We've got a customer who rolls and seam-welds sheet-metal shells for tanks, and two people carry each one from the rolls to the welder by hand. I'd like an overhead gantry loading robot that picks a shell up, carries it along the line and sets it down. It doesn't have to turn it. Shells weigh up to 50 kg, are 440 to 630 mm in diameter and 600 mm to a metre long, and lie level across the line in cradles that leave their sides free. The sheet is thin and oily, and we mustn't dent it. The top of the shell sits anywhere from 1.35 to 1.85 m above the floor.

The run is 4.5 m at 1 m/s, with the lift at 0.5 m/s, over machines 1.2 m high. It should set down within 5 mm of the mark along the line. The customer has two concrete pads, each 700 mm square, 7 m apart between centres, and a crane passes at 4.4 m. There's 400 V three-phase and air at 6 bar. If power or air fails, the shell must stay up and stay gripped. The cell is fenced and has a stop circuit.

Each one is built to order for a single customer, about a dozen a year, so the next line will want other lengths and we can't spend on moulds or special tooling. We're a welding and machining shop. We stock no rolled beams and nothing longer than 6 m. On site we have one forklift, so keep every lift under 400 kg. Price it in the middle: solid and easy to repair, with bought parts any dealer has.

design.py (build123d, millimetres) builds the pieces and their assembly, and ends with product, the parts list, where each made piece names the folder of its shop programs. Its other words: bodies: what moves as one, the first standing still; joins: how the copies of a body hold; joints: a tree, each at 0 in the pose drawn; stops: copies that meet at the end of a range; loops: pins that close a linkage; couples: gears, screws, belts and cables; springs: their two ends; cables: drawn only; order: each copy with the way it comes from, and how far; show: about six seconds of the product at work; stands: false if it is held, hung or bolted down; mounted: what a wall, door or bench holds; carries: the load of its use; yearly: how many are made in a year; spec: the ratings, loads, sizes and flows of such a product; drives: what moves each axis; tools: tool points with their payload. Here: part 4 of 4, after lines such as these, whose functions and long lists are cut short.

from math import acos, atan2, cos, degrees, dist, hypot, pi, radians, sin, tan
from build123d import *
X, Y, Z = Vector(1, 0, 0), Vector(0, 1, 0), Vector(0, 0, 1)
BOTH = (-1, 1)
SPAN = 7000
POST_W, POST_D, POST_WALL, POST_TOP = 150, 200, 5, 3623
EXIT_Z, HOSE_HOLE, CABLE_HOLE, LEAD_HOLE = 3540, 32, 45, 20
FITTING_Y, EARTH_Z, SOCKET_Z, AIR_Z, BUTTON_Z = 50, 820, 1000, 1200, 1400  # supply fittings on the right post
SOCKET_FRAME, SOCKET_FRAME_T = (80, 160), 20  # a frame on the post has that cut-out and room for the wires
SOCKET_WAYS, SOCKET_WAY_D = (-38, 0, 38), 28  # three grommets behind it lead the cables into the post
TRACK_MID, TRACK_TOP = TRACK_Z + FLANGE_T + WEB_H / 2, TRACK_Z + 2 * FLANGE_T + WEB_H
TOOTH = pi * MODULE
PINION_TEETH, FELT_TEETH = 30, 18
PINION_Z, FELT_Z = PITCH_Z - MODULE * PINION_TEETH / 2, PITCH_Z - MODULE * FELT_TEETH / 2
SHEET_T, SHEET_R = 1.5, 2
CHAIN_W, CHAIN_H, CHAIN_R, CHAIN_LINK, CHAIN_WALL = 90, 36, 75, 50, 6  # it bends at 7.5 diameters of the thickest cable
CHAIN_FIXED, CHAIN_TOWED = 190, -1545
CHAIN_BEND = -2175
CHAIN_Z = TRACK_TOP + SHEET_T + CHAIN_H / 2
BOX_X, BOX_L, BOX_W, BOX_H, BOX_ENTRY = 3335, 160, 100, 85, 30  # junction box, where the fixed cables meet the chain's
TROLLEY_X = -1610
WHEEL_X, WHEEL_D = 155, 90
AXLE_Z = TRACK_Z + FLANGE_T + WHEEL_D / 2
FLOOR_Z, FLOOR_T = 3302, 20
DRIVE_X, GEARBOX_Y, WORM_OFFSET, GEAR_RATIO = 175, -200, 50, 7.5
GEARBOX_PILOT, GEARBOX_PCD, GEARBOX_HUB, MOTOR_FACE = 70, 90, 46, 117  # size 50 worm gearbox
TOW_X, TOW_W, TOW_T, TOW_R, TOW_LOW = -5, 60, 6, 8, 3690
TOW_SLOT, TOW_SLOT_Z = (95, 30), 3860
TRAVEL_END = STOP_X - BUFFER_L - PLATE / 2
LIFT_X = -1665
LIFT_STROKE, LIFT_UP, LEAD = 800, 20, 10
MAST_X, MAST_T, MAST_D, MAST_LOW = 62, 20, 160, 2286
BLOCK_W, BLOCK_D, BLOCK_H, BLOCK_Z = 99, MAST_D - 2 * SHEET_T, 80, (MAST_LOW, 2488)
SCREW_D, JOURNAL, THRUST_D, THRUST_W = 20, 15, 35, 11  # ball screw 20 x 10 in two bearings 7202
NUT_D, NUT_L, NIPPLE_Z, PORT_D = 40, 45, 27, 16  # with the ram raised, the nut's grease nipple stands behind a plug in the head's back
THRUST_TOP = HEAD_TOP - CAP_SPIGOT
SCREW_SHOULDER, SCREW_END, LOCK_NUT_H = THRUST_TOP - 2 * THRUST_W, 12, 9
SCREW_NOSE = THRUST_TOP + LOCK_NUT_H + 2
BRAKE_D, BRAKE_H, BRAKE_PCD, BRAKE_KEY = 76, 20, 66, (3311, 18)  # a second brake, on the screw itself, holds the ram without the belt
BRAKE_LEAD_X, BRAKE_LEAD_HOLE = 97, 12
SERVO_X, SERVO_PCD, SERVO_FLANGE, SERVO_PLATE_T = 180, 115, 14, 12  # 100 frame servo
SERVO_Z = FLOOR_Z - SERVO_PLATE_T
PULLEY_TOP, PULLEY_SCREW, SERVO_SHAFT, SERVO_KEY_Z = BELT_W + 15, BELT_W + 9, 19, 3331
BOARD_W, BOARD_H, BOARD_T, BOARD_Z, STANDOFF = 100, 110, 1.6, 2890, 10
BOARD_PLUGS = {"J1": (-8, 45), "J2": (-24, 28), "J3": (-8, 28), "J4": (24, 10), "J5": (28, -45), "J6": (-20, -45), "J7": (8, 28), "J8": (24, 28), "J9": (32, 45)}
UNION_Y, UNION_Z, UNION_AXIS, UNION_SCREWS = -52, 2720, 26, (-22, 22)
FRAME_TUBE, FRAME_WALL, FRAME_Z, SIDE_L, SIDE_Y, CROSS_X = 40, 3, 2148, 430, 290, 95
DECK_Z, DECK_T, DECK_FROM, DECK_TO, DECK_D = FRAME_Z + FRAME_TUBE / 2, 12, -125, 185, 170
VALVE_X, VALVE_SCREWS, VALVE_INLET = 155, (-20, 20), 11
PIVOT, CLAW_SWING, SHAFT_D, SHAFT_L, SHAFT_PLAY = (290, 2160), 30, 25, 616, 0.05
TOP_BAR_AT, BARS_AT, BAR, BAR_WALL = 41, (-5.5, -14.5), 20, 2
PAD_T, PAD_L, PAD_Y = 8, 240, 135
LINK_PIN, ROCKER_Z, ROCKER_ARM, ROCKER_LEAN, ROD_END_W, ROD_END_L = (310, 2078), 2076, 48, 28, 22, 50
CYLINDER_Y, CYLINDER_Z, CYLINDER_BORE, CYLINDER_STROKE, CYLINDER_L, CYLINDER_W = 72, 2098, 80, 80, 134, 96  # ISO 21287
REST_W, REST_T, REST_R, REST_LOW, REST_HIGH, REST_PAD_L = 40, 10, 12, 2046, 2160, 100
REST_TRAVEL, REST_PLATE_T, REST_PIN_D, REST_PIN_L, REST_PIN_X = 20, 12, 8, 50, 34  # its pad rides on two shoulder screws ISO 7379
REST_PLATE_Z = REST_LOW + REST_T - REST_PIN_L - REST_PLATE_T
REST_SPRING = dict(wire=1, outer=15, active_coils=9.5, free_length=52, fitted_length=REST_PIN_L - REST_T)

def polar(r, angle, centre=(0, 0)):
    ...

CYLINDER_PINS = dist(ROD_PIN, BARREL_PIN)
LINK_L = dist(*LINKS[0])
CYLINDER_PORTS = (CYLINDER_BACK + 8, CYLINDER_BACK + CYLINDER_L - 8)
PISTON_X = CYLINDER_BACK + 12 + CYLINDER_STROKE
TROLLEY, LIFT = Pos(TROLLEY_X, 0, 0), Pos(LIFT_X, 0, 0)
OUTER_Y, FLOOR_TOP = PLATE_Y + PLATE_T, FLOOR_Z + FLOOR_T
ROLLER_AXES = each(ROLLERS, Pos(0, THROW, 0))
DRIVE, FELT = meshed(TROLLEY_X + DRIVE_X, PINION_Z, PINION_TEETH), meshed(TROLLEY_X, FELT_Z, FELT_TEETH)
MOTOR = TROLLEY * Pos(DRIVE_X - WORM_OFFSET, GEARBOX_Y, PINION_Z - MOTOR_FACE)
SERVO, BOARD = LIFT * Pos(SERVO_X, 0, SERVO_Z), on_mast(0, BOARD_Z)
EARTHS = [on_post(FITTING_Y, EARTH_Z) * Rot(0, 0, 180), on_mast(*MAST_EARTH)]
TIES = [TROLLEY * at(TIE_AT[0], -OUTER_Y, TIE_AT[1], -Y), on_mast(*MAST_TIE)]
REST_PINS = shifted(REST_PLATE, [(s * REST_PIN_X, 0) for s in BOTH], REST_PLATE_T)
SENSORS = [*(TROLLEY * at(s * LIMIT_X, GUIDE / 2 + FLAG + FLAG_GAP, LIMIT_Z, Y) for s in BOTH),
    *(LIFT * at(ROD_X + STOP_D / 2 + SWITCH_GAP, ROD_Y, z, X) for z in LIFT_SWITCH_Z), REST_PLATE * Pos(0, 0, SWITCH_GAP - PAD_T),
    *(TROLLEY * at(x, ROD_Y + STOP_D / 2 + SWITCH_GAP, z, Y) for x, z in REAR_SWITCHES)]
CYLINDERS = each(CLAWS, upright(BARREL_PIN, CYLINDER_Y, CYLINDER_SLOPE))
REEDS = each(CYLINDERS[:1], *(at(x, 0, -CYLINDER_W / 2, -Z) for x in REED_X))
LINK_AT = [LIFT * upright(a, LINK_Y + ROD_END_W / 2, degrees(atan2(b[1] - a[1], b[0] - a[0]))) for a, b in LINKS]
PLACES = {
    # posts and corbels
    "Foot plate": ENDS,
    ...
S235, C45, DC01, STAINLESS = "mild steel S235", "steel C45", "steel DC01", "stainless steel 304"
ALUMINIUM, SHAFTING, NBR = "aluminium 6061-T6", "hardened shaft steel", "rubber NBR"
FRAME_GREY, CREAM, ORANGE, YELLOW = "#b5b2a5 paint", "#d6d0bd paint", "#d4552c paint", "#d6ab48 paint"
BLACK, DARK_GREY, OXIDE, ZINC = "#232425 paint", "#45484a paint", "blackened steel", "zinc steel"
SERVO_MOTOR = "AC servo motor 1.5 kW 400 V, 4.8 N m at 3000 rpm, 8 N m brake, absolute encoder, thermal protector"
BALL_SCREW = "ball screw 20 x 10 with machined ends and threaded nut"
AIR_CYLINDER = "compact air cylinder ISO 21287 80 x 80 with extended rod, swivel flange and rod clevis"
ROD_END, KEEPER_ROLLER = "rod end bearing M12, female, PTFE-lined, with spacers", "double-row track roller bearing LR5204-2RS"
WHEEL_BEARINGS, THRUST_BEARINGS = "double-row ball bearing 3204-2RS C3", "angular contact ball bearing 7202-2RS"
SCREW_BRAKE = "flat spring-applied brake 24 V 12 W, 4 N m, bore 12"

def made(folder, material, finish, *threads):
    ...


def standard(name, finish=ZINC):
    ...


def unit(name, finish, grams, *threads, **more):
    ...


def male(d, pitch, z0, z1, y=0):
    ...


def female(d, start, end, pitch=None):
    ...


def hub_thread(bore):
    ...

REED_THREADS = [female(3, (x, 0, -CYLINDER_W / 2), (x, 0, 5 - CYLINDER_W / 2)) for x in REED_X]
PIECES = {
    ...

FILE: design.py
    "Mast rib": made("mast_rib", S235, ORANGE),
    "Mast screw": standard("ISO4762 M10x40", OXIDE),
    "Servo plate": made("servo_plate", S235, ZINC),
    "Cover lug": made("cover_lug", S235, ORANGE),
    "Cover screw": standard("ISO7380 M5x10"),
    "Short cover": made("short_cover", DC01, YELLOW),
    "Long cover": made("long_cover", DC01, YELLOW),
    "Screw head": made("screw_head", ALUMINIUM, BLACK),
    "Port plug": unit("rubber blanking plug 16", "black rubber", 3, material="rubber"),
    "Head cap": made("head_cap", C45, OXIDE),
    "Head screw": standard("ISO4762 M6x20", OXIDE),
    "Cap screw": standard("ISO4762 M6x20", OXIDE),
    "Screw brake": unit(SCREW_BRAKE, ZINC, 480),
    "Brake disc": unit(SCREW_BRAKE, "steel", 90),
    "Brake key": unit("parallel key DIN 6885 A 4 x 4 x 18", "steel", 2),
    "Brake screw": standard("ISO4762 M4x30", OXIDE),
    "Barrel collar": made("barrel_collar", ALUMINIUM, "aluminium"),
    "Lift barrel": made("lift_barrel", ALUMINIUM, "aluminium"),
    "Lower guide block": made("lower_guide_block", ALUMINIUM, "aluminium"),
    "Upper guide block": made("upper_guide_block", ALUMINIUM, "aluminium"),
    "Block screw": standard("ISO4762 M8x35", OXIDE),
    "Block dowel": standard("ISO2338 8x28", "steel"),
    "Ball bushing": unit("self-aligning linear ball bearing 30 x 47 x 68, sealed, C 4.8 kN, C0 3.2 kN", "steel", 140),
    "Bushing circlip": unit("circlip DIN 472 47", OXIDE, 7),
    "Wiper bush": unit("plain bearing bush 35 x 39 x 24 with wiper", "bronze", 45, material="phosphor bronze"),
    "Thrust bearing outer": unit(THRUST_BEARINGS, "steel", 27),
    "Thrust bearing inner": unit(THRUST_BEARINGS, "steel", 18),
    "Ball screw": unit(BALL_SCREW, "steel", 2100, male(JOURNAL, 1, SCREW_NOSE - SCREW_SHOULDER, THRUST_TOP - 2 - SCREW_SHOULDER)),
    "Lock nut": unit("self-locking bearing nut KMK 2, M15 x 1", OXIDE, 18, female(JOURNAL, (0, 0, 0), (0, 0, LOCK_NUT_H), 1)),
    "Screw key": unit("parallel key DIN 6885 A 4 x 4 x 25", "steel", 3),
    "Screw pulley": unit("timing pulley HTD 32-5M-25, bore 12", OXIDE, 450, hub_thread(SCREW_END)),
    "Tail bush": made("tail_bush", "acetal (POM)", "white plastic"),
    "Tail clip": standard("DIN6799 10", OXIDE),
    "Lift servo": unit(SERVO_MOTOR, "black paint", 4500),
    "Lift rotor": unit(SERVO_MOTOR, "steel", 1600),
    "Servo screw": standard("ISO4762 M8x25", OXIDE),
    "Slot washer": standard("ISO7089 M8"),
    "Slot screw": standard("ISO4762 M8x25", OXIDE),
    "Tension screw": standard("ISO4762 M6x40", OXIDE),
    "Servo key": unit("parallel key DIN 6885 A 6 x 6 x 22", "steel", 6),
    "Servo pulley": unit("timing pulley HTD 32-5M-25, bore 19", OXIDE, 420, hub_thread(SERVO_SHAFT)),
    "Pulley screw": standard("ISO4026 M6x6", OXIDE),
    "Belt": unit("timing belt HTD 520-5M-25", "black rubber", 50, material="rubber"),
    "Standoff": unit("hexagon spacer M3 x 10, male and female", "brass", 2, male(3, 0.5, 0, -6), female(3, (0, 0, STANDOFF), (0, 0, 3))),
    "Distribution board": made("distribution_board", "FR4", "green plastic"),
    "Board screw": standard("ISO4762 M3x6", OXIDE),
    "Hose union": unit("push-in union for 8 mm hose, with foot", "black plastic", 30),
    "Union screw": standard("ISO4762 M5x10", OXIDE),
    "Ball nut": unit(BALL_SCREW, "steel", 350, male(30, 1.5, 0, -15), female(6, (0, NUT_D / 2, NIPPLE_Z), (0, NUT_D / 2 - 7, NIPPLE_Z))),
    "Nut nipple": unit("flush grease nipple DIN 3405 M6", ZINC, 2, male(6, 1, 0, -5.5)),
    "Nut carrier": made("nut_carrier", STAINLESS, "stainless steel"),
    "Guide ring": unit("split piston guide ring 45 x 50 x 9.5, acetal", "white plastic", 5, material="acetal (POM)"),
    "Carrier screw": standard("ISO4026 M6x8", OXIDE),
    "Push tube": made("push_tube", STAINLESS, "stainless steel"),
    "Tube plug": made("tube_plug", STAINLESS, "stainless steel"),
    "Guide rod": made("guide_rod", SHAFTING, "steel"),
    "Stop sleeve": made("stop_sleeve", C45, ZINC),
    "Sleeve screw": standard("ISO4026 M6x10", OXIDE),
    "Stop ring": made("stop_ring", NBR, "black rubber"),
    "Strike washer": unit("small washer ISO 7092 M30", ZINC, 38),
    "Yoke": made("yoke", S235, OXIDE),
    "Ram screw": standard("ISO4762 M12x40", OXIDE),
    "Yoke screw": standard("ISO4762 M10x30", OXIDE),
    "Side tube": made("side_tube", S235, ORANGE),
    "Cross tube": made("cross_tube", S235, ORANGE),
    "Head deck": made("head_deck", S235, ORANGE),
    "Bearing cheek": made("bearing_cheek", S235, ORANGE),
    "Cylinder hanger": made("cylinder_hanger", S235, ORANGE),
    "Rocker hanger": made("rocker_hanger", S235, ORANGE),
    "Shell rest": made("shell_rest", S235, ORANGE),
    "Rest plate": made("rest_plate", S235, ORANGE),
    "Rest pad": made("rest_pad", NBR, "grey rubber"),
    "Rest screw": unit("shoulder screw ISO 7379 8 x 50, M6", OXIDE, 26, male(6, 1, 0, -11)),
    "Rest spacer": unit("steel spacer sleeve 8.4 x 12 x 20", ZINC, 9),
    "Rest spring": made("rest_spring", "spring steel", "steel"),
    "Hood": made("hood", DC01, YELLOW),
    "Hood end": made("hood_end", DC01, YELLOW),
    "Hood screw": standard("ISO7380 M5x10"),
    "Valve": unit("5/3 solenoid valve 24 V 2 W, open centre, with pilot check valves, twin outlets, three sensor sockets and a cable gland", DARK_GREY, 420),
    "Valve screw": standard("ISO4762 M4x40", OXIDE),
    "Claw rib": made("claw_rib", S235, ORANGE),
    "Rib cap": made("rib_cap", S235, ORANGE),
    "Top bar": made("top_bar", S235, ORANGE),
    "Claw bar": made("claw_bar", S235, ORANGE),
    "Claw pad": made("claw_pad", NBR, "grey rubber"),
    "Claw web": made("claw_web", S235, ORANGE),
    "Claw arm": made("claw_arm", S235, ORANGE),
    "Claw hub": made("claw_hub", S235, ORANGE),
    "Hub screw": standard("ISO4026 M8x10", OXIDE),
    "Claw lug": made("claw_lug", S235, ORANGE),
    "Lug bush": unit("PTFE-lined plain bearing bush 16 x 18 x 15", "steel", 6),
    "Claw shaft": made("claw_shaft", C45, OXIDE),
    "Cylinder barrel": unit(AIR_CYLINDER, "aluminium", 2350, *REED_THREADS),
    "Piston rod": unit(AIR_CYLINDER, "steel", 1250),
    "Barrel pin": made("barrel_pin", C45, ZINC),
    "Rod pin": made("rod_pin", C45, ZINC),
    "Pin clip": standard("DIN6799 12", OXIDE),
    "Reed switch": unit("reed switch 24 V", "black plastic", 8),
    "Reed screw": standard("ISO4762 M3x10", OXIDE),
    "Rocker": made("rocker", S235, ORANGE),
    "Rocker hub": made("claw_hub", S235, ORANGE),
    "Grease nipple": unit("grease nipple DIN 71412 M8", ZINC, 5, male(8, 1.25, 0, -5.5)),
    "Rocker pin": made("rocker_pin", C45, OXIDE),
    "Rocker circlip": unit("circlip DIN 471 25", OXIDE, 2),
    "Link screw": standard("ISO4762 M12x35", OXIDE),
    "Rod end ball": unit(ROD_END, "steel", 35),
    "Rod end": unit(ROD_END, ZINC, 90, female(12, (ROD_END_L, 0, 0), (ROD_END_L - 22, 0, 0))),
    "Link rod": standard("ROD M12x225"),
    "Link nut": standard("ISO4035 M12"),
}


def of(name, *numbers):
    """Names of copies: those with these numbers, or all."""
    return [f"{name}-{n}" for n in numbers or range(1, len(PLACES[name]) + 1)]


def share(name, k, parts=2):
    """The k-th of so many equal runs of a piece's copies: those of one post, claw or side."""
    count = len(PLACES[name]) // parts
    return of(name)[k * count:(k + 1) * count]


def every(*names):
    return [copy for name in names for copy in of(name)]


def shares(k, *names, parts=2):
    return [copy for name in names for copy in share(name, k, parts)]


def joined(how, these, those):
    """Each of these to its own of those, or all to the only one."""
    return [[a, b, how] for a, b in zip(these, those * len(these) if len(those) == 1 else those)]


def put(names, way=Z, travel=60, **more):
    return {"put": names, "from": list(way), "travel": travel, **more}


def fit(name, *numbers, travel=60, way=Z):
    """Steps that bring copies in along an axis of their own; those that come the same way share a step."""
    ways = {}
    for n in numbers or range(1, len(PLACES[name]) + 1):
        turn = Location((0, 0, 0), PLACES[name][n - 1].orientation)
        ways.setdefault(tuple(round(v, 4) + 0.0 for v in (turn * Pos(way)).position), []).append(f"{name}-{n}")
    return [put(names, vector, travel) for vector, names in ways.items()]


def group(name, steps, way=Z, travel=200):
    return [{"group": name, "steps": steps}, put([f"@{name}"], way, travel)]


def numbers(names):
    return [int(name.rpartition("-")[2]) for name in names]


def joint(name, kind, on, place, way=Z, **more):
    """A joint that moves the body of the same name, on an axis of that place."""
    return {"name": name, "type": kind, "on": on, "moves": name, "at": list(place.position), "axis": list((place * Pos(way)).position - place.position), **more}


PAYLOAD = 50  # kg
SIDES = ("left", "right")
POSTS = ["Post-1", "Supply post-1"]
CLAW_PIECES = ("Claw rib", "Rib cap", "Top bar", "Claw bar", "Claw pad", "Claw web", "Claw arm", "Claw hub", "Hub screw", "Claw lug", "Lug bush", "Claw shaft")

SWITCH_PIECES = ("Proximity switch", "Switch nut", "Counter nut")
PART_SENSOR = ["Part sensor-1", "Switch nut-5", "Counter nut-5"]

BODIES = {
    "frame": ["Foot plate-1"],
    "travel": every("Front plate", "Rear plate", "Tow arm", "Tow screw", "Towed chain", "Trolley floor", "Tie rod", "Plate screw", "Wheel bearing inner", "Wheel axle",
        "Wheel sleeve", "Axle washer",
                    "Axle nut", "Guide channel", "Channel screw", "Channel brace", "Brace screw", "Roller stud", "Roller nut", "Gearbox", "Travel motor", "Gearbox screw",
                    "Felt axle",
                    "Grease canister", "Mast", "Mast flange", "Mast knee", "Mast screw", "Servo plate", "Cover lug", "Cover screw", "Short cover", "Long cover", "Screw head",
                    "Head screw", "Barrel collar", "Lift barrel", "Lower guide block", "Upper guide block", "Block screw", "Block dowel", "Ball bushing", "Wiper bush",
                    "Thrust bearing outer", "Lift servo", "Servo screw", "Slot washer", "Slot screw", "Belt", "Standoff", "Distribution board", "Board screw", "Hose union",
                    "Union screw",
                    "Keeper race", "Channel nut", "Roller spacer", "Gearbox washer", "Felt nut", "Bundle tie", "Spiral tie", "Tie screw", "Slot grommet", "Striker pad",
                    "Tension lug", "Tension screw", "Floor dowel", "Keeper axle", "Belt switch", "Rod guard", "Mast rib", "Port plug", "Head cap", "Cap screw", "Screw brake",
                    "Brake screw", "Bushing circlip", "Strike washer")
    + of("Flange bearing", 1) + of("Bearing washer", 1, 2) + of("Bearing bolt", 1, 2) + of("Earth lug", 2) + of("Earth screw", 2)
    + of("Stop ring", 3, 4) + [copy for copy in every(*SWITCH_PIECES) if copy not in PART_SENSOR],
    **{f"wheel {k + 1}": shares(k, "Wheel", "Wheel bearing outer", "Wheel circlip", parts=4) for k in range(4)},
    **{f"roller {k + 1}": of("Guide roller", k + 1) for k in range(4)},
    **{f"keeper {k + 1}": of("Keeper roller", k + 1) for k in range(4)},
    "pinion": every("Drive shaft", "Pinion", "Pinion key", "Pinion screw", "Gearbox key", "Worm wheel") + ["End washer-1", "End screw-1", "Bearing insert-1",
        "Insert screw-1"],
    "travel rotor": of("Travel rotor"),
    "felt pinion": of("Felt pinion"),
    "ball screw": every("Ball screw", "Lock nut", "Screw key", "Screw pulley", "Tail bush", "Tail clip", "Thrust bearing inner", "Brake disc", "Brake key") + of("Pulley screw", 1),
    "lift rotor": every("Lift rotor", "Servo key", "Servo pulley") + of("Pulley screw", 2),
    "lift": every("Ball nut", "Nut nipple", "Nut carrier", "Carrier screw", "Push tube", "Tube plug", "Guide rod", "Stop sleeve", "Sleeve screw", "Yoke", "Ram screw",
        "Guide ring", "Yoke screw", "Side tube",
                  "Cross tube", "Head deck", "Bearing cheek", "Cylinder hanger", "Rocker hanger", "Rocker pin", "Rocker circlip", "Shell rest", "Rest spring", "Hood", "Hood end",
                  "Hood screw", "Valve", "Valve screw")
    + of("End washer", 2, 3) + of("End screw", 2, 3) + of("Flange bearing")[1:] + of("Bearing washer")[2:] + of("Bearing bolt")[2:] + of("Stop ring", 1, 2),
    "rest": every("Rest plate", "Rest pad", "Rest screw", "Rest spacer") + PART_SENSOR,
    **{f"{side} claw": shares(k, *CLAW_PIECES) + [f"{name}-{2 * k + n}" for name in ("Bearing insert", "Insert screw") for n in (2, 3)] + of("Link screw",
        2 * k + 1) + of("Rod end ball", 2 * k + 1) for k, side in enumerate(SIDES)},
    **{f"{side} barrel": [f"Cylinder barrel-{k + 1}", f"Barrel pin-{k + 1}", f"Pin clip-{k + 1}", *([] if k else every("Reed switch", "Reed screw"))] for k,
        side in enumerate(SIDES)},
    **{f"{side} piston": [f"Piston rod-{k + 1}", f"Rod pin-{k + 1}", f"Pin clip-{k + 3}"] for k, side in enumerate(SIDES)},
    "rocker": every("Rocker", "Rocker hub", "Grease nipple") + of("Link screw", 2, 4) + of("Rod end ball", 2, 4),
    **{f"{side} link": shares(k, "Rod end", "Link rod", "Link nut") for k, side in enumerate(SIDES)},
}

# All welds are MAG fillets, but for the butt splices of the beams and the TIG seams of hoods and push tube.
# Barrel and collar sit in retaining compound, and rubber is bonded with contact adhesive.
# Screws in tapped holes and plain nuts take medium threadlocker. Bolted faces, earth points and the wheels' tracks are masked from paint.
JOINS = [
    *(join for k in range(2) for join in [
        *joined("weld", shares(k, "Foot plate", "Post gusset", "Post cap", "Corbel back"), [POSTS[k]]),
        *joined("weld", share("Post gusset", k), share("Foot plate", k)),
        *joined("weld", shares(k, "Beam socket", "Lower shelf", "Upper shelf", "Corbel wedge"), share("Corbel back", k)),
        *joined("weld", share("Corbel rib", k), share("Upper shelf", k)),
        *joined("weld", shares(k, "Corbel rib", "Corbel wedge"), share("Lower shelf", k)),
        *joined("weld", share("Corbel wedge", k), share("Corbel sole", k)),
        *joined("weld", ["Lower flange-1", "Upper flange-1", *shares(k, "Lower flange end", "Upper flange end", "Track rib")], share("Track web", k)),
        *joined("weld", shares(k, "Beam sleeve", "Limit flag"), share("Guide beam", k)),
        *joined("weld", share("Hood end", k), share("Hood", k)),
        *joined("weld", share("Bearing cheek", k), of("Side tube")[::1 if k else -1]),
        *joined("weld", [*of("Side tube"), "Head deck-1", "Shell rest-1", *share("Cylinder hanger", 1 - k)], share("Cross tube", k)),
        *joined("weld", shares(k, "Claw rib", "Claw arm", "Claw lug"), share("Top bar", k)),
        *(join for bar in share("Claw bar", k) for join in joined("weld", share("Claw rib", k), [bar])),
        *joined("weld", share("Claw web", k), share("Claw rib", k)),
        *joined("weld", share("Rib cap", k), share("Claw rib", k) * 2),
    ]),
    *joined("weld", every("Lower flange end", "Rack seat"), of("Lower flange")),
    *joined("weld", of("Upper flange end"), of("Upper flange")),
    ["Socket frame-1", "Supply post-1", "weld"],
    ["Track web-1", "Track web-2", "weld"],
    ["Guide beam-1", "Guide beam-2", "weld"],
    *joined("weld", of("Tow arm") + of("Striker pad", 1, 2), of("Front plate")),
    *joined("weld", of("Striker pad", 3, 4), of("Rear plate")),
    ["Tension lug-1", "Trolley floor-1", "weld"],
    *joined("weld", every("Mast flange", "Mast knee", "Mast rib", "Rod guard", "Cover lug"), of("Mast")),
    *joined("weld", every("Mast knee", "Mast rib"), of("Mast flange")),
    *joined("weld", every("Nut carrier", "Tube plug"), of("Push tube")),
    ["Rocker hanger-1", "Side tube-1", "weld"],
    *joined("weld", every("Claw hub", "Rocker hub"), every("Claw arm", "Rocker")),
    *joined("weld", of("Stop rib"), [bracket for bracket in of("Stop bracket") for _ in BOTH]),
    *joined("glue", every("Screw head", "Lift barrel"), of("Barrel collar")),
    *joined("glue", of("Claw pad"), [bar for bar in of("Claw bar") for _ in BOTH]),
    ["Rest pad-1", "Rest plate-1", "glue"],
    *joined("glue", of("Stop ring"), of("Stop sleeve") + of("Upper guide block") * 2),
    *joined("glue", of("Strike washer"), of("Stop ring", 3, 4)),
    *joined("press", of("Floor dowel"), of("Trolley floor")),
    *joined("press", of("Wiper bush") + of("Block dowel", 1, 2), of("Lower guide block")),
    *joined("press", of("Block dowel", 3, 4), of("Upper guide block")),
    *joined("press", of("Wheel bearing outer"), of("Wheel")),
    *joined("press", of("Lug bush"), of("Claw lug")),
    ["Rocker pin-1", "Rocker hanger-1", "press"],
    ["Port plug-1", "Screw head-1", "press"],
    *joined("snap", of("Wheel circlip"), of("Wheel")),
    *joined("snap", of("Bushing circlip"), of("Lower guide block") * 2 + of("Upper guide block") * 2),
    ["Slot grommet-1", "Tow arm-1", "snap"],
    ["Guide ring-1", "Nut carrier-1", "snap"],
    *joined("snap", every("Pin clip", "Rocker circlip", "Tail clip"), every("Barrel pin", "Rod pin", "Rocker pin", "Ball screw")),
    *joined("snap", every("Hose grommet", "Cable grommet", "Lead grommet", "Socket grommet"), of("Supply post")),
]

TRAVEL = [-TRAVEL_END - TROLLEY_X, TRAVEL_END - TROLLEY_X]
JOINTS = [
    joint("travel", "slide", "frame", TROLLEY * Pos(0, 0, AXLE_Z), X, range=TRAVEL),
    joint("lift", "slide", "travel", LIFT * Pos(0, 0, BLOCK_Z[1]), range=[LIFT_UP - LIFT_STROKE, LIFT_UP]),
    joint("left claw", "hinge", "lift", PLACES["Claw shaft"][0], -Z, range=[0, CLAW_SWING]),
    joint("right claw", "hinge", "lift", PLACES["Claw shaft"][1], -Z),  # the rocker gives it the left claw's range within 0.5 degrees
    *(joint(f"wheel {k + 1}", "hinge", "travel", place) for k, place in enumerate(PLACES["Wheel bearing inner"])),
    *(joint(f"roller {k + 1}", "hinge", "travel", place * Pos(0, 0, 13)) for k, place in enumerate(ROLLER_AXES)),
    *(joint(f"keeper {k + 1}", "hinge", "travel", place) for k, place in enumerate(PLACES["Keeper race"])),
    joint("pinion", "hinge", "travel", DRIVE),
    joint("travel rotor", "hinge", "travel", MOTOR),
    joint("felt pinion", "hinge", "travel", FELT),
    joint("ball screw", "hinge", "travel", LIFT * Pos(0, 0, THRUST_TOP - THRUST_W)),
    joint("lift rotor", "hinge", "travel", SERVO),
    *(joint(f"{side} barrel", "hinge", "lift", place) for side, place in zip(SIDES, CYLINDERS)),
    *(joint(f"{side} piston", "slide", f"{side} barrel", place * Pos(PISTON_X, 0, 0), X, range=[-CYLINDER_STROKE, 0]) for side, place in zip(SIDES, CYLINDERS)),
    joint("rocker", "hinge", "lift", PLACES["Rocker"][0]),
    joint("rest", "slide", "lift", LIFT * Pos(0, 0, REST_LOW), range=[0, REST_TRAVEL], holds_by="load"),
    *(joint(f"{side} link", "hinge", f"{side} claw", place) for side, place in zip(SIDES, LINK_AT)),
]

LOOPS = [
    *({"between": [f"{side} piston", f"{side} claw"], "at": list((place * Pos(CYLINDER_PINS, 0, 0)).position), "axis": list(Y)} for side, place in zip(SIDES, CYLINDERS)),
    *({"between": [f"{side} link", "rocker"], "at": list((place * Pos(LINK_L, 0, 0)).position), "axis": list(Y)} for side, place in zip(SIDES, LINK_AT)),
]

COUPLES = [
    {"follows": "pinion", "drive": "travel", "ratio": -360 / (PINION_TEETH * TOOTH), "between": ["Pinion-1", "Rack-2"]},
    {"follows": "felt pinion", "drive": "travel", "ratio": -360 / (FELT_TEETH * TOOTH), "between": ["Felt pinion-1", "Rack-2"]},
    {"follows": "travel rotor", "drive": "pinion", "ratio": GEAR_RATIO, "between": ["Travel rotor-1", "Worm wheel-1"], "unit": True},
    *({"follows": f"wheel {n}", "drive": "travel", "friction": True, "ratio": (1 if n < 3 else -1) * 360 / (pi * WHEEL_D),
        "between": [f"Wheel-{n}", "Lower flange-1"]} for n in range(1, 5)),
    {"follows": "ball screw", "drive": "lift", "ratio": -360 / LEAD, "between": ["Ball screw-1", "Ball nut-1"], "unit": True},
    {"follows": "lift rotor", "drive": "ball screw", "between": ["Servo pulley-1", "Screw pulley-1"], "belt": "Belt-1"},
]

STOPS_MET = [
    {"joint": "travel", "at": TRAVEL[0], "between": ["Striker pad-1", "Buffer-1"]},
    {"joint": "travel", "at": TRAVEL[1], "between": ["Striker pad-2", "Buffer-3"]},
    {"joint": "lift", "at": LIFT_UP, "between": ["Stop ring-1", "Lower guide block-1"]},
    {"joint": "lift", "at": LIFT_UP - LIFT_STROKE, "between": ["End washer-2", "Strike washer-1"]},
    {"joint": "rest", "at": 0, "between": ["Rest screw-1", "Shell rest-1"]},
    {"joint": "rest", "at": REST_TRAVEL, "between": ["Rest spacer-1", "Shell rest-1"]},
    *({"joint": f"{side} piston", "at": end, "between": [f"Piston rod-{k + 1}", f"Cylinder barrel-{k + 1}"]} for k, side in enumerate(SIDES) for end in (-CYLINDER_STROKE, 0)),
]

SPRINGS = [{"copy": spring, "from": ["rest", list(place.position)], "to": ["lift", list(place.position + Z * REST_SPRING["fitted_length"])]}
           for spring, place in zip(of("Rest spring"), REST_PINS)]

# Travel: 2.56 N m x 7.5 x 0.86 on a 30 mm pitch radius; 2800 rpm gives 1.17 m/s. The brake stops 1 m/s in 215 mm.
# It runs at full speed only while the ram-raised switch is on, else at 0.25 m/s; on a limit flag it may only creep on toward that end.
# Braking at 4 m/s2 with the ram down puts 1.8 kN on a ball bushing.
# Lift: 4.8 N m x 0.85 on a 10 mm lead; 3000 rpm gives 0.5 m/s. The drive's limit and the servo's brake, 8 N m, pull 314 N of the belt's 450.
# The screw's own brake holds twice the loaded ram's 2 N m; it drops with the servo's, and when the belt switch loses the belt.
# For work on screw or brakes the ram is first run down on to its rubber stops.
# Grip: each cylinder pulls 2830 N at 0.6 MPa, less a tenth for its seals, on a lever of 150 mm. The claws take shells of 440 to 630 diameter.
# With the rest pushed home they hold twice the weight of 50 kg: up to 530 diameter at a friction of 0.15, and up to 630 at the 0.4 of ribbed rubber on oiled sheet.
# The rest's pad and the part sensor follow a shell that is picked up to 20 low.
DRIVES = [
    {"joint": "travel", "by": ["Travel motor-1", "Travel rotor-1"], "rated": 550, "peak": 1100, "speed": 1000, "brake": True},
    {"joint": "lift", "by": ["Lift servo-1", "Lift rotor-1"], "rated": 2500, "peak": 4200, "speed": 500, "brake": True},
    {"joint": "left claw", "by": ["Cylinder barrel-1", "Piston rod-1"], "rated": 370, "peak": 410, "speed": 25},
]


def post_steps(k):
    out = X * (1 - 2 * k)
    one = lambda name, way, travel=300: put(share(name, k), way, travel)
    return [one("Foot plate", Z), put([POSTS[k]]), one("Post gusset", Z, POST_TOP), one("Post cap", Z), one("Corbel back", out), one("Beam socket", out),
        one("Lower shelf", -Z), one("Upper shelf", Z),
            *(put(share("Corbel rib", 2 * k + n, 4), Y * (2 * n - 1) * out.X, 100) for n in range(2)), one("Corbel wedge", -Z), one("Corbel sole", -Z)]


def wheel_steps(n):
    inward = Y if n < 3 else -Y
    steps = [put(of("Wheel", n)), put(of("Wheel bearing outer", n) + of("Wheel bearing inner", n), -inward), put(of("Wheel circlip", n), -inward),
        put(of("Wheel axle", n), inward, 120), put(of("Wheel sleeve", n), -inward, 80)]
    return [*group(f"wheel {n}", steps, inward, 100), *fit("Axle washer", n), *fit("Axle nut", n)]


def keeper_steps(k):
    n, rear = k + 5, k < 2
    inward, axle = (-Y, of("Wheel axle", n)) if rear else (Y, of("Keeper axle", k - 1))
    steps = [put(shares(k, "Keeper roller", "Keeper race", parts=4)), put(axle, inward, 120), put(of("Wheel sleeve", n), -inward, 80)]
    return group(f"keeper {k + 1}", steps, inward, 100) + (fit("Axle washer", n) + fit("Axle nut", n) if rear else [])


def block_steps(name, first, way):
    """A guide block, its bushings put in from that way."""
    return [put(of(name)), put(of("Ball bushing", first, first + 1), way, 90), put(of("Bushing circlip", first, first + 1), way, 20)]


def switch_steps(*which):
    return [*fit("Proximity switch", *which, travel=80), *fit("Switch nut", *which), *fit("Counter nut", *which)]


def stop_steps(n):
    way = fit("Stop bracket", n, way=Y)[0]["from"]
    return group(f"stop {n}", [put(of("Stop bracket", n)), put(of("Stop rib", 2 * n - 1, 2 * n), way, 150)], way, 150)


def bearing_steps(*which):
    steps = []
    for n in which:
        way = fit("Flange bearing", n)[0]["from"]
        steps += [put(of("Flange bearing", n) + of("Bearing insert", n), way), *fit("Bearing washer", 2 * n - 1, 2 * n), *fit("Bearing bolt", 2 * n - 1, 2 * n)]
    return steps


def claw_steps(k):
    out, mine = 2 * k - 1, lambda name: numbers(share(name, k))
    inward = Vector(-out * cos(radians(TOP_BAR_AT)), 0, -sin(radians(TOP_BAR_AT)))
    along = Vector(-out * sin(radians(TOP_BAR_AT)), 0, cos(radians(TOP_BAR_AT)))
    return [put(share("Top bar", k)), *(put([rib], Y * out * b) for rib, b in zip(share("Claw rib", k), BOTH)), put(share("Claw bar", k), X * -out, 100),
        *fit("Rib cap", *mine("Rib cap")),
            put(share("Claw web", k), inward), put(share("Claw arm", k), along), *fit("Claw hub", *mine("Claw hub"), way=-Z), put(share("Claw lug", k), inward),
            put(share("Lug bush", k), Y, 20), *fit("Claw pad", *mine("Claw pad"), way=Y)]


def link_steps(k):
    first, second = 2 * k + 1, 2 * k + 2
    ends = [put(of("Rod end", n) + of("Rod end ball", n), fit("Rod end", n, way=-X)[0]["from"]) for n in (first, second)]
    steps, name = [put(share("Link rod", k)), *fit("Link nut", first, second, way=-Z), *ends], f"{SIDES[k]} link"
    return [{"group": name, "steps": steps}, {"put": [f"@{name}"], "path": [[0, 40, 0], [-30 * BOTH[k], 0, 0], [0, 0, -400]]}, *fit("Link screw", first, second, travel=40)]


TRACK_STEPS = [
    put(of("Lower flange")), put(of("Lower flange end")), put(of("Track web", 1), Z, 150), put(of("Track web", 2), Z, 150), put(of("Upper flange")),
    put(of("Upper flange end")),
    *fit("Track rib", way=X, travel=100), put(of("Rack seat"), -Z), *(put([rack], -Y, 100) for rack in of("Rack")), *fit("Rack screw"),
]
SCREW_STEPS = [
    put(of("Ball screw") + of("Ball nut")), *fit("Nut nipple"), put(of("Tail bush"), -Z), put(of("Tail clip"), -X, 30),
    *group("push tube", [put(of("Push tube")), put(of("Nut carrier")), put(of("Tube plug"), -Z), put(of("Guide ring"), -Z, 950)], -Z, 900),
    *fit("Carrier screw"), put(of("Screw head"), Z, 280),
    *(put(of("Thrust bearing outer", n) + of("Thrust bearing inner", n), Z, 120) for n in (1, 2)), put(of("Lock nut"), Z, 100), put(of("Head cap"), Z, 100), *fit("Head screw"),
    put(of("Barrel collar"), -Z, 1000), put(of("Lift barrel"), -Z, 950),
]
FLOOR_STEPS = [
    put(of("Trolley floor")), put(of("Tension lug"), -Z), *fit("Floor dowel"), put(of("Guide channel")), *fit("Channel screw"),
    *(put(shares(k, "Roller stud", "Guide roller", parts=4)) for k in range(4)), put(of("Channel brace"), -Z), *fit("Brace screw"), *fit("Channel nut", travel=16),
]
SERVO_STEPS = [put(every("Lift servo", "Lift rotor")), put(of("Servo key"), X), put(of("Servo pulley")), *fit("Pulley screw", 2), put(of("Servo plate")), *fit("Servo screw")]
LIFT_STEPS = [
    put(of("Mast")), put(of("Mast flange")), put(of("Rod guard"), -X, 150), put(of("Mast knee"), -X, 150), put(of("Mast rib"), X, 100), put(of("Cover lug"), -X),
    *switch_steps(3, 4), *group("ball screw", SCREW_STEPS, Z, 1150), *fit("Cap screw"), *fit("Port plug"),
    put(of("Brake key"), X, 20), put(every("Screw brake", "Brake disc"), Z, 80), *fit("Brake screw"),
    *group("upper block", [*block_steps("Upper guide block", 3, -Z), put(of("Stop ring", 3, 4)), put(of("Strike washer"))], -Z, 420),
    *group("lower block", [*block_steps("Lower guide block", 1, Z), put(of("Wiper bush"), -Z)], -Z, 200), *fit("Block dowel"), *fit("Block screw"),
    put(of("Guide rod"), -Z, 1200), *fit("End washer", 2, 3), *fit("End screw", 2, 3), put(of("Stop ring", 1, 2), -Z, 120), put(of("Stop sleeve"), -Z, 120),
    put(of("Yoke"), -Z), *fit("Ram screw"), *fit("Sleeve screw", travel=20),
    *fit("Standoff"), *fit("Distribution board"), *fit("Board screw"), *fit("Hose union"), *fit("Union screw"), *fit("Spiral tie"), *fit("Tie screw", 2),
    *group("floor", FLOOR_STEPS), *fit("Mast screw"), put(of("Screw key"), X, 20), put(of("Screw pulley")), *fit("Pulley screw", 1),
    {"group": "servo", "steps": SERVO_STEPS}, {"put": ["@servo"], "path": [[6, 0, -56], [34, 0, 0], [0, 0, -100]]}, *fit("Slot washer"), *fit("Slot screw"),
    {"put": of("Belt"), "in_place": "threaded"}, *fit("Tension screw"),
]
REAR_STEPS = [
    put(of("Rear plate")), put(of("Striker pad", 3, 4), -Y), *wheel_steps(3), *wheel_steps(4), *keeper_steps(0), *keeper_steps(1), put(of("Tie rod"), -Y),
    *fit("Plate screw", 7, 8, 9), *bearing_steps(1), put(of("Felt axle") + of("Felt pinion"), -Y), *fit("Felt nut"), *fit("Grease canister"), *switch_steps(1, 2),
    *fit("Proximity switch", 5), *fit("Belt switch"), *fit("Switch nut", 6, 7),
]
FRONT_STEPS = [
    put(of("Front plate")), put(of("Tow arm")), put(of("Striker pad", 1, 2), Y), *fit("Slot grommet"), *fit("Bundle tie"), *fit("Tie screw", 1), *wheel_steps(1), *wheel_steps(2),
    put(every("Gearbox", "Worm wheel", "Travel motor", "Travel rotor"), -Y), *fit("Gearbox washer"), *fit("Gearbox screw"), *keeper_steps(2), *keeper_steps(3),
]
SHAFT_STEPS = [put(of("Drive shaft")), *fit("Gearbox key", way=X), *fit("Pinion key", way=X), put(of("Pinion"), Y, 180), *fit("Pinion screw")]
REST_STEPS = [put(of("Rest plate")), put(of("Rest pad"), -Z), *fit("Part sensor", way=-Z, travel=80), *fit("Switch nut", 5), *fit("Counter nut", 5),
    put(of("Rest spacer")), put(of("Rest spring"))]
GRIPPER_STEPS = [
    put(of("Cross tube")), put(of("Side tube", 1), -Y), put(of("Side tube", 2), Y), put(of("Head deck")), put(of("Bearing cheek"), Z, 100), put(of("Cylinder hanger"), -Z),
    put(of("Rocker hanger"), -Z, 120),
    put(of("Shell rest"), -Z, 150), *group("rest", REST_STEPS, -Z, 60), *fit("Rest screw", travel=65), *bearing_steps(2, 3, 4, 5),
    *(step for k, side in enumerate(SIDES) for step in group(f"{side} claw", claw_steps(k), -Z)), put(of("Claw shaft"), -Y, 650), *fit("Hub screw"),
    *fit("Insert screw", 2, 3, 4, 5),
    *fit("Rocker pin", way=-Z, travel=80), *group("rocker", [put(of("Rocker")), put(of("Rocker hub"), Y), *fit("Grease nipple")], Y, 50), put(of("Rocker circlip"), Y, 20),
    *link_steps(0), *link_steps(1),
    *(put(shares(k, "Cylinder barrel", "Piston rod"), -Z, 150) for k in range(2)), *fit("Barrel pin", way=-Z, travel=100), *fit("Rod pin", way=-Z, travel=45),
    *fit("Pin clip", way=-X, travel=12), *fit("Reed switch", travel=20), *fit("Reed screw", travel=20),
    put(of("Valve")), *fit("Valve screw"), *(step for k, side in enumerate(SIDES) for step in group(f"{side} hood",
        [put(share("Hood", k)), *(put([end], Y * (2 * k - 1) * b) for end, b in zip(share("Hood end", k), BOTH))])),
    *fit("Hood screw"),
]
ORDER = [
    # Posts and guide beam
    *post_steps(0),
    *group("guide beam", [put(of("Guide beam", 1)), put(of("Guide beam", 2), X), *fit("Beam sleeve", travel=100), put(of("Limit flag"), Y)], X, 300),
    *group("right post", post_steps(1) + fit("Socket frame"), X, 300),
    *fit("Anchor"), *fit("Beam shim", way=X, travel=170), *fit("Beam bolt", travel=150), *fit("Beam nut"),
    # Track, levelled on its jack studs
    *fit("Jack stud"), put(of("Stud nut"), Z, 170), put(of("Jack nut")), *group("track", TRACK_STEPS), *fit("Track screw", travel=180),
    *({"put": [copy], "path": [[0, 0, 30], [0, 80 if place.position.Y > 0 else -80, 0]]} for copy, place in zip(of("Track nut"), PLACES["Track nut"])),
    *fit("Align bolt", travel=120),
    # Trolley: the lift is raised under the guide beam, and both plates go on to its dowels
    *group("lift", LIFT_STEPS, -Z, 200), *group("rear plate", REAR_STEPS, Y, 300), *fit("Plate screw", 10, 11, 12),
    *group("drive shaft", SHAFT_STEPS, -Y, 300), *group("front plate", FRONT_STEPS, -Y, 300), *fit("Plate screw", *range(1, 7), travel=200),
    *fit("End washer", 1), *fit("End screw", 1), *fit("Insert screw", 1, travel=20),
    # The guide rollers are set on the beam and locked
    *({"put": of(name, k + 1), "path": [[0, 0, -drop], [80 * BOTH[k % 2], 0, 0]]} for name, drop in (("Roller spacer", 38), ("Roller nut", 25)) for k in range(4)),
    # Gripper
    *group("gripper", GRIPPER_STEPS, -Z), *fit("Yoke screw"),
    # End stops
    *(step for n in range(1, 5) for step in stop_steps(n)), *fit("Stop bolt"), *fit("Stop nut"), *fit("Buffer"),
    *({"put": of("Buffer nut", k + 1), "path": [[25 * BOTH[k // 2], 0, 0], [0, 100 * BOTH[k % 2], 0]]} for k in range(4)),
    # Cable way and supply fittings
    *(put([tray], Y, 200) for tray in of("Chain tray")), put(of("Glide deck")), *fit("Tray screw"),
    put(every("Lying chain", "Towed chain"), Z, 80), *fit("Chain screw"), *fit("Tow screw"), *fit("Cable saddle"), *fit("Saddle screw"), *fit("Junction box"), *fit("Box screw"),
    *fit("Hose grommet"), *fit("Cable grommet"), *fit("Lead grommet"), *fit("Socket grommet"),
    *fit("Supply socket"), put(every("Stop box", "Stop button"), X), *fit("Air unit"), *fit("Socket screw"), *fit("Fitting screw"), *fit("Earth lug"), *fit("Earth screw"),
    # Covers
    put(of("Short cover"), -X, 200), put(of("Long cover"), X, 250), *fit("Cover screw", travel=20),
]


# ---------------------------------------------------------------- Cables and hoses

def routed(body, radius, *corners):
    """Points and directions along straight runs that bends of this radius join."""
    corners = [Vector(corner) for corner in corners]
    ways = [(b - a).normalized() for a, b in zip(corners, corners[1:])]
    points = [(corners[0], ways[0])]
    for corner, p, q in zip(corners[1:], ways, ways[1:]):
        back = radius * tan(radians(p.get_angle(q)) / 2)
        points += [(corner - p * back, p), (corner + q * back, q)]
    return [[body, list(point), list(way)] for point, way in [*points, (corners[-1], ways[-1])]]


def coiled(y, radius, turns, top, low):
    """A recoil spiral in the long cover, from its side toward the mast; it pays out the lift's stroke."""
    drop = (top - low) / turns
    points = []
    for k in range(round(4 * turns) + 1):
        angle = 180 - 90 * k
        way = Vector(*polar(2 * pi * radius, angle - 90), -drop).normalized()
        points.append(["travel", [*polar(radius, angle, (LIFT_X + COIL_X, y)), top - drop * k / 4], list(way)])
    return points


def cable(d, finish, *runs):
    return {"d": d, "finish": finish, "through": [point for run in runs for point in run]}


POST_X, WALL_X = SPAN / 2, SPAN / 2 + POST_W / 2
TERMINAL_X = WALL_X + 18
LAID_Z, BOX_Z, TOWED_Z = TRACK_TOP + SHEET_T + 5, TRACK_TOP + BOX_ENTRY, CHAIN_Z + 2 * CHAIN_R
TRUNK_R, LEAD_R, HOSE_R = 33, 16, 22  # bend radii
LANES = [11 * k - 33 for k in range(7)]  # across the chain
RING = [*(polar(12, 72 * k) for k in range(5)), (0, 0)]  # in the post and its grommet
DROP_X, DROP_Y, DROP_Z = (-1600, -1560, -1510), -124, (3700, 3450, 3290)  # down the front plate
COVER_Y, COVER_IN = 62, 3244  # between the servo and the mast's ribs
# At the foot of the stroke the spiral cable is drawn out to 3.6 times its closed length
COIL_X, HOSE_COIL, CABLE_COIL = 175, (-30, 34, 16, 2595, 2380), (45, 22, 52.5, 2665, 2320)
PLUG_X = LIFT_X + MAST_X + MAST_T + STANDOFF + BOARD_T + 7
VALVE_AT = Vector(LIFT_X + VALVE_X, 0, DECK_Z + DECK_T + 16)


def up_the_post(k):
    """From the socket, inside the post and out at its back, through the junction box onto the track."""
    (u, v), lane = RING[k], LANES[k + 1]
    x, y, z, left = POST_X + v, 5.5 * BOTH[k % 2] - FITTING_Y, SOCKET_Z + SOCKET_WAYS[k // 2], BOX_X - BOX_L / 2
    return [(TERMINAL_X + SOCKET_FRAME_T, y, z), (x, y, z), (x, u - FITTING_Y, 2000), (x, u + 40, 2600), (x, u + 40, EXIT_Z - u), (x, u + 160, EXIT_Z - u), (x, u + 160, 3850 + u),
        (x - 10, lane, BOX_Z), (left - 25, lane, BOX_Z), (left - 95, lane, LAID_Z)]


HOSE_UP_THE_POST = [(TERMINAL_X, FITTING_Y + 2.5, AIR_Z), (POST_X + 35, FITTING_Y + 2.5, AIR_Z), (POST_X + 35, FITTING_Y + 2.5, 2000), (POST_X + 35, -50, 2600),
    (POST_X, -50, 3000), (POST_X, -50, EXIT_Z),
                    (POST_X, -150, EXIT_Z), (POST_X - 120, -135, 3720), (POST_X - 235, -95, 3810), (POST_X - 295, LANES[0], 3810), (POST_X - 350, LANES[0], LAID_Z)]

def trunk(d, finish, k, start, spread, front, *end):
    """Along the track, through the chain in lane k and the tow arm's slot, and down the front plate, spread along x and standing off by front."""
    lane, y = LANES[k], DROP_Y - front
    fixed = routed("frame", TRUNK_R, *start, (CHAIN_FIXED + 140, lane, LAID_Z), (CHAIN_FIXED + 50, lane, CHAIN_Z), (CHAIN_FIXED, lane, CHAIN_Z))
    bend = [["travel", [CHAIN_BEND, lane, CHAIN_Z], list(-X)], ["travel", [CHAIN_BEND - CHAIN_R, lane, CHAIN_Z + CHAIN_R], list(Z)]]
    turn, x, z = CHAIN_TOWED + 45, TROLLEY_X + TOW_X + 6 * BOTH[k % 2 - 1], TOW_SLOT_Z + 27 - 9 * k
    towed = routed("travel", TRUNK_R, (CHAIN_BEND, lane, TOWED_Z), (turn, lane, TOWED_Z), (turn, lane, z), (x, lane, z), (x, DROP_Y - 42 + 5 * k, z),
        (DROP_X[0] + spread, y, DROP_Z[0]), *end)
    return cable(d, finish, fixed, bend, towed)


def to_motor(y):
    x, z = TROLLEY_X + DRIVE_X - WORM_OFFSET - 86, PINION_Z - MOTOR_FACE - 54
    return (x - 6, DROP_Y - 14, z + 150), (x, GEARBOX_Y + y, z + 50), (x, GEARBOX_Y + y, z)


def into_cover(spread, low):
    x = DROP_X[2] + spread
    return (DROP_X[1] + spread, DROP_Y, DROP_Z[1]), (x, DROP_Y, DROP_Z[2]), (x, -COVER_Y, COVER_IN), (x, -COVER_Y, low)


def to_servo(spread, plug):
    x, z = LIFT_X + SERVO_X + plug, SERVO_Z - 222
    return *into_cover(spread, z - 60), (x, 14, z - 60), (x, 0, z)


def on_board(plug, x=PLUG_X):
    y, v = BOARD_PLUGS[plug]
    return Vector(x, y, BOARD_Z + v)


def plug_of(k):
    return (SENSORS[k] * Pos(0, 0, 60)).position


def sensor_lead(plug, x, lane_z, *start):
    """From a switch, along the mast's rear rib to its plug on the board."""
    return cable(4, "yellow rubber", routed("travel", LEAD_R, *start, (x, COVER_Y, lane_z), (x, COVER_Y, on_board(plug).Z), on_board(plug, x), on_board(plug)))


def rear_lead(plug, k, lane):
    """From switch k, down the back of the rear plate."""
    start, x, y = plug_of(k), LIFT_X + 132 + 8 * lane, OUTER_Y + 40
    return sensor_lead(plug, x, COVER_IN, start, (start.X, y, start.Z), (x, y, start.Z), (x, y, DROP_Z[2]))


def mast_lead(plug, k, rise):
    return sensor_lead(plug, LIFT_X + 124, plug_of(k).Z + rise, plug_of(k), plug_of(k) + X * 19)


def brake_lead():
    x, z, plug = LIFT_X + BRAKE_LEAD_X, FLOOR_Z + BRAKE_H - 6, on_board("J9", PLUG_X + 25)
    return cable(4, "black rubber", routed("travel", LEAD_R, (LIFT_X + BRAKE_D / 2, 0, z), (x, 0, z), (x, 0, plug.Z + 120), plug + Z * 40, plug, on_board("J9")))


def cylinder_hose(k, n):
    """From the valve, under the hood to port n of cylinder k."""
    b, port = BOTH[k], (CYLINDERS[k] * Pos(CYLINDER_PORTS[n], 0, -CYLINDER_W / 2 - 16)).position
    y, x, z, out = b * (10 + 10 * n), VALVE_AT.X + 56 + 8 * n, 2110 - 9 * n, b * 165
    run = routed("lift", HOSE_R, VALVE_AT + (22, y, 0), (x, y, VALVE_AT.Z), (x, y, z), (x, out, z), (port.X, out, port.Z), port)
    run[-1][0] = f"{SIDES[k]} barrel"
    return cable(6, "blue plastic", run)


def valve_lead(body, b, offset, *start):
    """From a sensor of the gripper, up beside the deck to its socket in the valve."""
    foot, x, z = Vector(start[-1]), VALVE_AT.X + offset, VALVE_AT.Z + offset
    run = routed("lift", LEAD_R, *start, (foot.X, foot.Y, z), (x, foot.Y, z), (x, b * 62, z))
    run[0][0] = body
    return cable(3, "black rubber", run)


def to_socket(side, y, z):
    x, end_z = POST_X + 45 - 5 * side, SOCKET_Z + SOCKET_WAYS[-1] - 8 * side
    return cable(5, "grey rubber", routed("frame", LEAD_R, (TERMINAL_X, y, z), (x, y, z), (x, -FITTING_Y, end_z + 60), (x, -FITTING_Y, end_z),
        (TERMINAL_X + SOCKET_FRAME_T, -FITTING_Y, end_z)))


UNION = Vector(LIFT_X + MAST_X + MAST_T + UNION_AXIS, UNION_Y, UNION_Z)
TIED = (TIES[1] * Pos(0, 0, 14)).position
HOSE_COIL_IN = Vector(LIFT_X + COIL_X - HOSE_COIL[1], -COVER_Y, HOSE_COIL[3] + 32)
CABLE_COIL_IN = Vector(LIFT_X + COIL_X - CABLE_COIL[1], CABLE_COIL[0] - 25, CABLE_COIL[3] + 3)
POST_LUG, MAST_LUG = ((place * Pos(0, 20, 3)).position for place in EARTHS)

# The control cabinet stands apart and is left out; its cable ends at the supply socket on the right post.
# Rails, all from the cabinet:
#   400 V three-phase, 6 A, behind a breaker for each drive: the travel inverter (0.75 kW, 1.8 A, 3.6 A peak) and the lift servo drive (1.5 kW, 3.5 A, 10.5 A peak).
#   24 V DC, 5 A: the three brakes through relays that the drives switch, and the distribution board's sensors behind its 0.5 A fuse.
#   24 V DC, 1 A, through the safety relay: the outputs for the claw valve's coils, and the air unit's dump valve.
#   5 V DC, 0.3 A, from each drive: its encoder.
#   Air, 0.6 MPa: from the filter regulator and its dump valve on the post.
# Travel motor and brake: inverter and brake relay; cable 1, 4 x 0.75 + 2 x 0.5 mm2, screened, for chains.
# Travel encoder: the inverter's counter input, homed on the left limit switch and its index; cable 2, 6 x 2 x 0.19 mm2: A, B, index and two pairs for its 5 V.
# Travel motor's thermal protector: the inverter's trip input, by the sixth pair of cable 2.
# Lift servo and brake: servo drive and brake relay; cable 3, 4 x 0.75 + 2 x 0.5 mm2, screened, for chains.
# Lift encoder: the servo drive's encoder input; cable 4, 3 x 2 x 0.25 mm2.
# Distribution board J1: 24 V, nine controller inputs, two outputs and the screw brake's pair; cable 5, 16 x 0.34 mm2.
# Screw brake (0.5 A): the lift's brake relay by J9; a lead of 2 x 0.5 mm2.
# Travel limits (J2, J3), ram raised (J4), lift overtravel (J5, J7) and belt switch (J8): controller inputs; leads of 3 x 0.25 mm2.
# Valve coils (2 W each), two reed switches and the part sensor: controller outputs and inputs by J6; spiral cable, 7 x 0.25 mm2.
# Stop button: two break contacts into the safety relay; 4 x 0.5 mm2. The relay takes the torque off travel and lift, drops the three brakes,
#   cuts both valve coils and dumps the air. The claw valve then centres, and its check valves stop the claws and keep the grip.
# Dump valve: the safety relay. Pressure switch: a controller input that holds the cycle. One lead, 4 x 0.5 mm2.
# Earth: each motor by its cable; posts and beams by a 4 mm2 wire from the socket; the trolley by a 4 mm2 wire through the chain to the mast.
# The travel motor's fan sits on its own shaft, and the servo is cooled by its case: no fan needs a supply.
CABLES = [
    trunk(10, "black rubber", 1, up_the_post(0), -6, 12, *to_motor(-18)),
    trunk(7, "black rubber", 2, up_the_post(1), 6, 12, *to_motor(18)),
    trunk(10, "black rubber", 3, up_the_post(2), -6, 0, *to_servo(-6, -20)),
    trunk(7, "black rubber", 5, up_the_post(4), 18, 0, *to_servo(18, 20)),
    trunk(9, "black rubber", 4, up_the_post(3), 6, 0, *into_cover(6, on_board("J1").Z + 50), on_board("J1", DROP_X[2] + 14), on_board("J1")),
    trunk(8, "red plastic", 0, HOSE_UP_THE_POST, -18, 0, *into_cover(-18, UNION_Z + 130), UNION + Z * 45, UNION + Z * 15),
    trunk(5, "green plastic", 6, up_the_post(5), -29, 0, *into_cover(-29, MAST_LUG.Z + 150), MAST_LUG + Z * 45, MAST_LUG),
    cable(5, "green plastic", routed("frame", LEAD_R, POST_LUG + (38, 0, 100), POST_LUG + (38, 0, 55), POST_LUG + Z * 20, POST_LUG)),
    to_socket(-1, -FITTING_Y, BUTTON_Z),
    to_socket(1, FITTING_Y - 4.2, AIR_Z),
    *(rear_lead(plug, k, lane) for lane, (plug, k) in enumerate((("J8", 6), ("J7", 5), ("J2", 0), ("J3", 1)))),
    mast_lead("J4", 2, -35),
    mast_lead("J5", 3, 35),
    brake_lead(),
    cable(8, "blue plastic", [["travel", list(point), list(-Z)] for point in (UNION - Z * 15, HOSE_COIL_IN)], coiled(*HOSE_COIL), [["lift", list(VALVE_AT + (-VALVE_INLET, 0, 16)), list(-Z)]]),
    cable(6, "black rubber", routed("travel", 18, on_board("J6"), on_board("J6", PLUG_X + 40), on_board("J6", PLUG_X + 40) - Z * 45, TIED + Z * 25, TIED - Z * 50,
        CABLE_COIL_IN + (0, -25, 5), CABLE_COIL_IN), coiled(*CABLE_COIL), [["lift", list(VALVE_AT + (VALVE_INLET, 0, 36)), list(-Z)]]),
    *(cylinder_hose(k, n) for k in range(2) for n in range(2)),
    *(valve_lead("left barrel", -1, 8 * n - 4, (reed * Pos(0, 0, 3)).position + Z * 4) for n, reed in enumerate(REEDS)),
    valve_lead("rest", 1, 0, plug_of(4), (LIFT_X, 0, FRAME_Z), (LIFT_X, DECK_D / 2 + 20, FRAME_Z)),
]

product = {
    "name": "Overhead gantry loader",
    "yearly": 12,
    "pieces": PIECES,
    "bodies": BODIES,
    "joins": JOINS,
    "joints": JOINTS,
    "loops": LOOPS,
    "couples": COUPLES,
    "stops": STOPS_MET,
    "springs": SPRINGS,
    "drives": DRIVES,
    "tools": [{"on": "Shell rest-1", "at": [LIFT_X, 0, REST_PLATE_Z + REST_TRAVEL - PAD_T - 300], "payload_kg": PAYLOAD}],
    "cables": CABLES,
    "order": ORDER,
    "show": [
        {"move": {"lift": -750}, "seconds": 1.5},
        {"move": {"left claw": 20}, "seconds": 0.7},
        {"move": {"lift": 0}, "seconds": 1.5},
        {"move": {"travel": 2400}, "seconds": 2.6},
        {"move": {"lift": -600}, "seconds": 1.2},
        {"move": {"left claw": 0}, "seconds": 0.7},
        {"move": {"lift": 0}, "seconds": 1.2},
    ],
    "carries": [{"on": of("Claw bar", 2, 4), "newtons": PAYLOAD * 10}],
    # It is anchored inside a fenced cell whose gate switch opens the stop circuit.
    "stands": False,
    "mounted": every("Foot plate", "Anchor"),
    "spec": {
        "grams": 975000,
        "volts": 400,
        "watts": 2400,
        "loads": [{"joint": "lift", "newtons": PAYLOAD * 10}, {"in": "Cylinder barrel-1", "bar": 6}],
    },
}
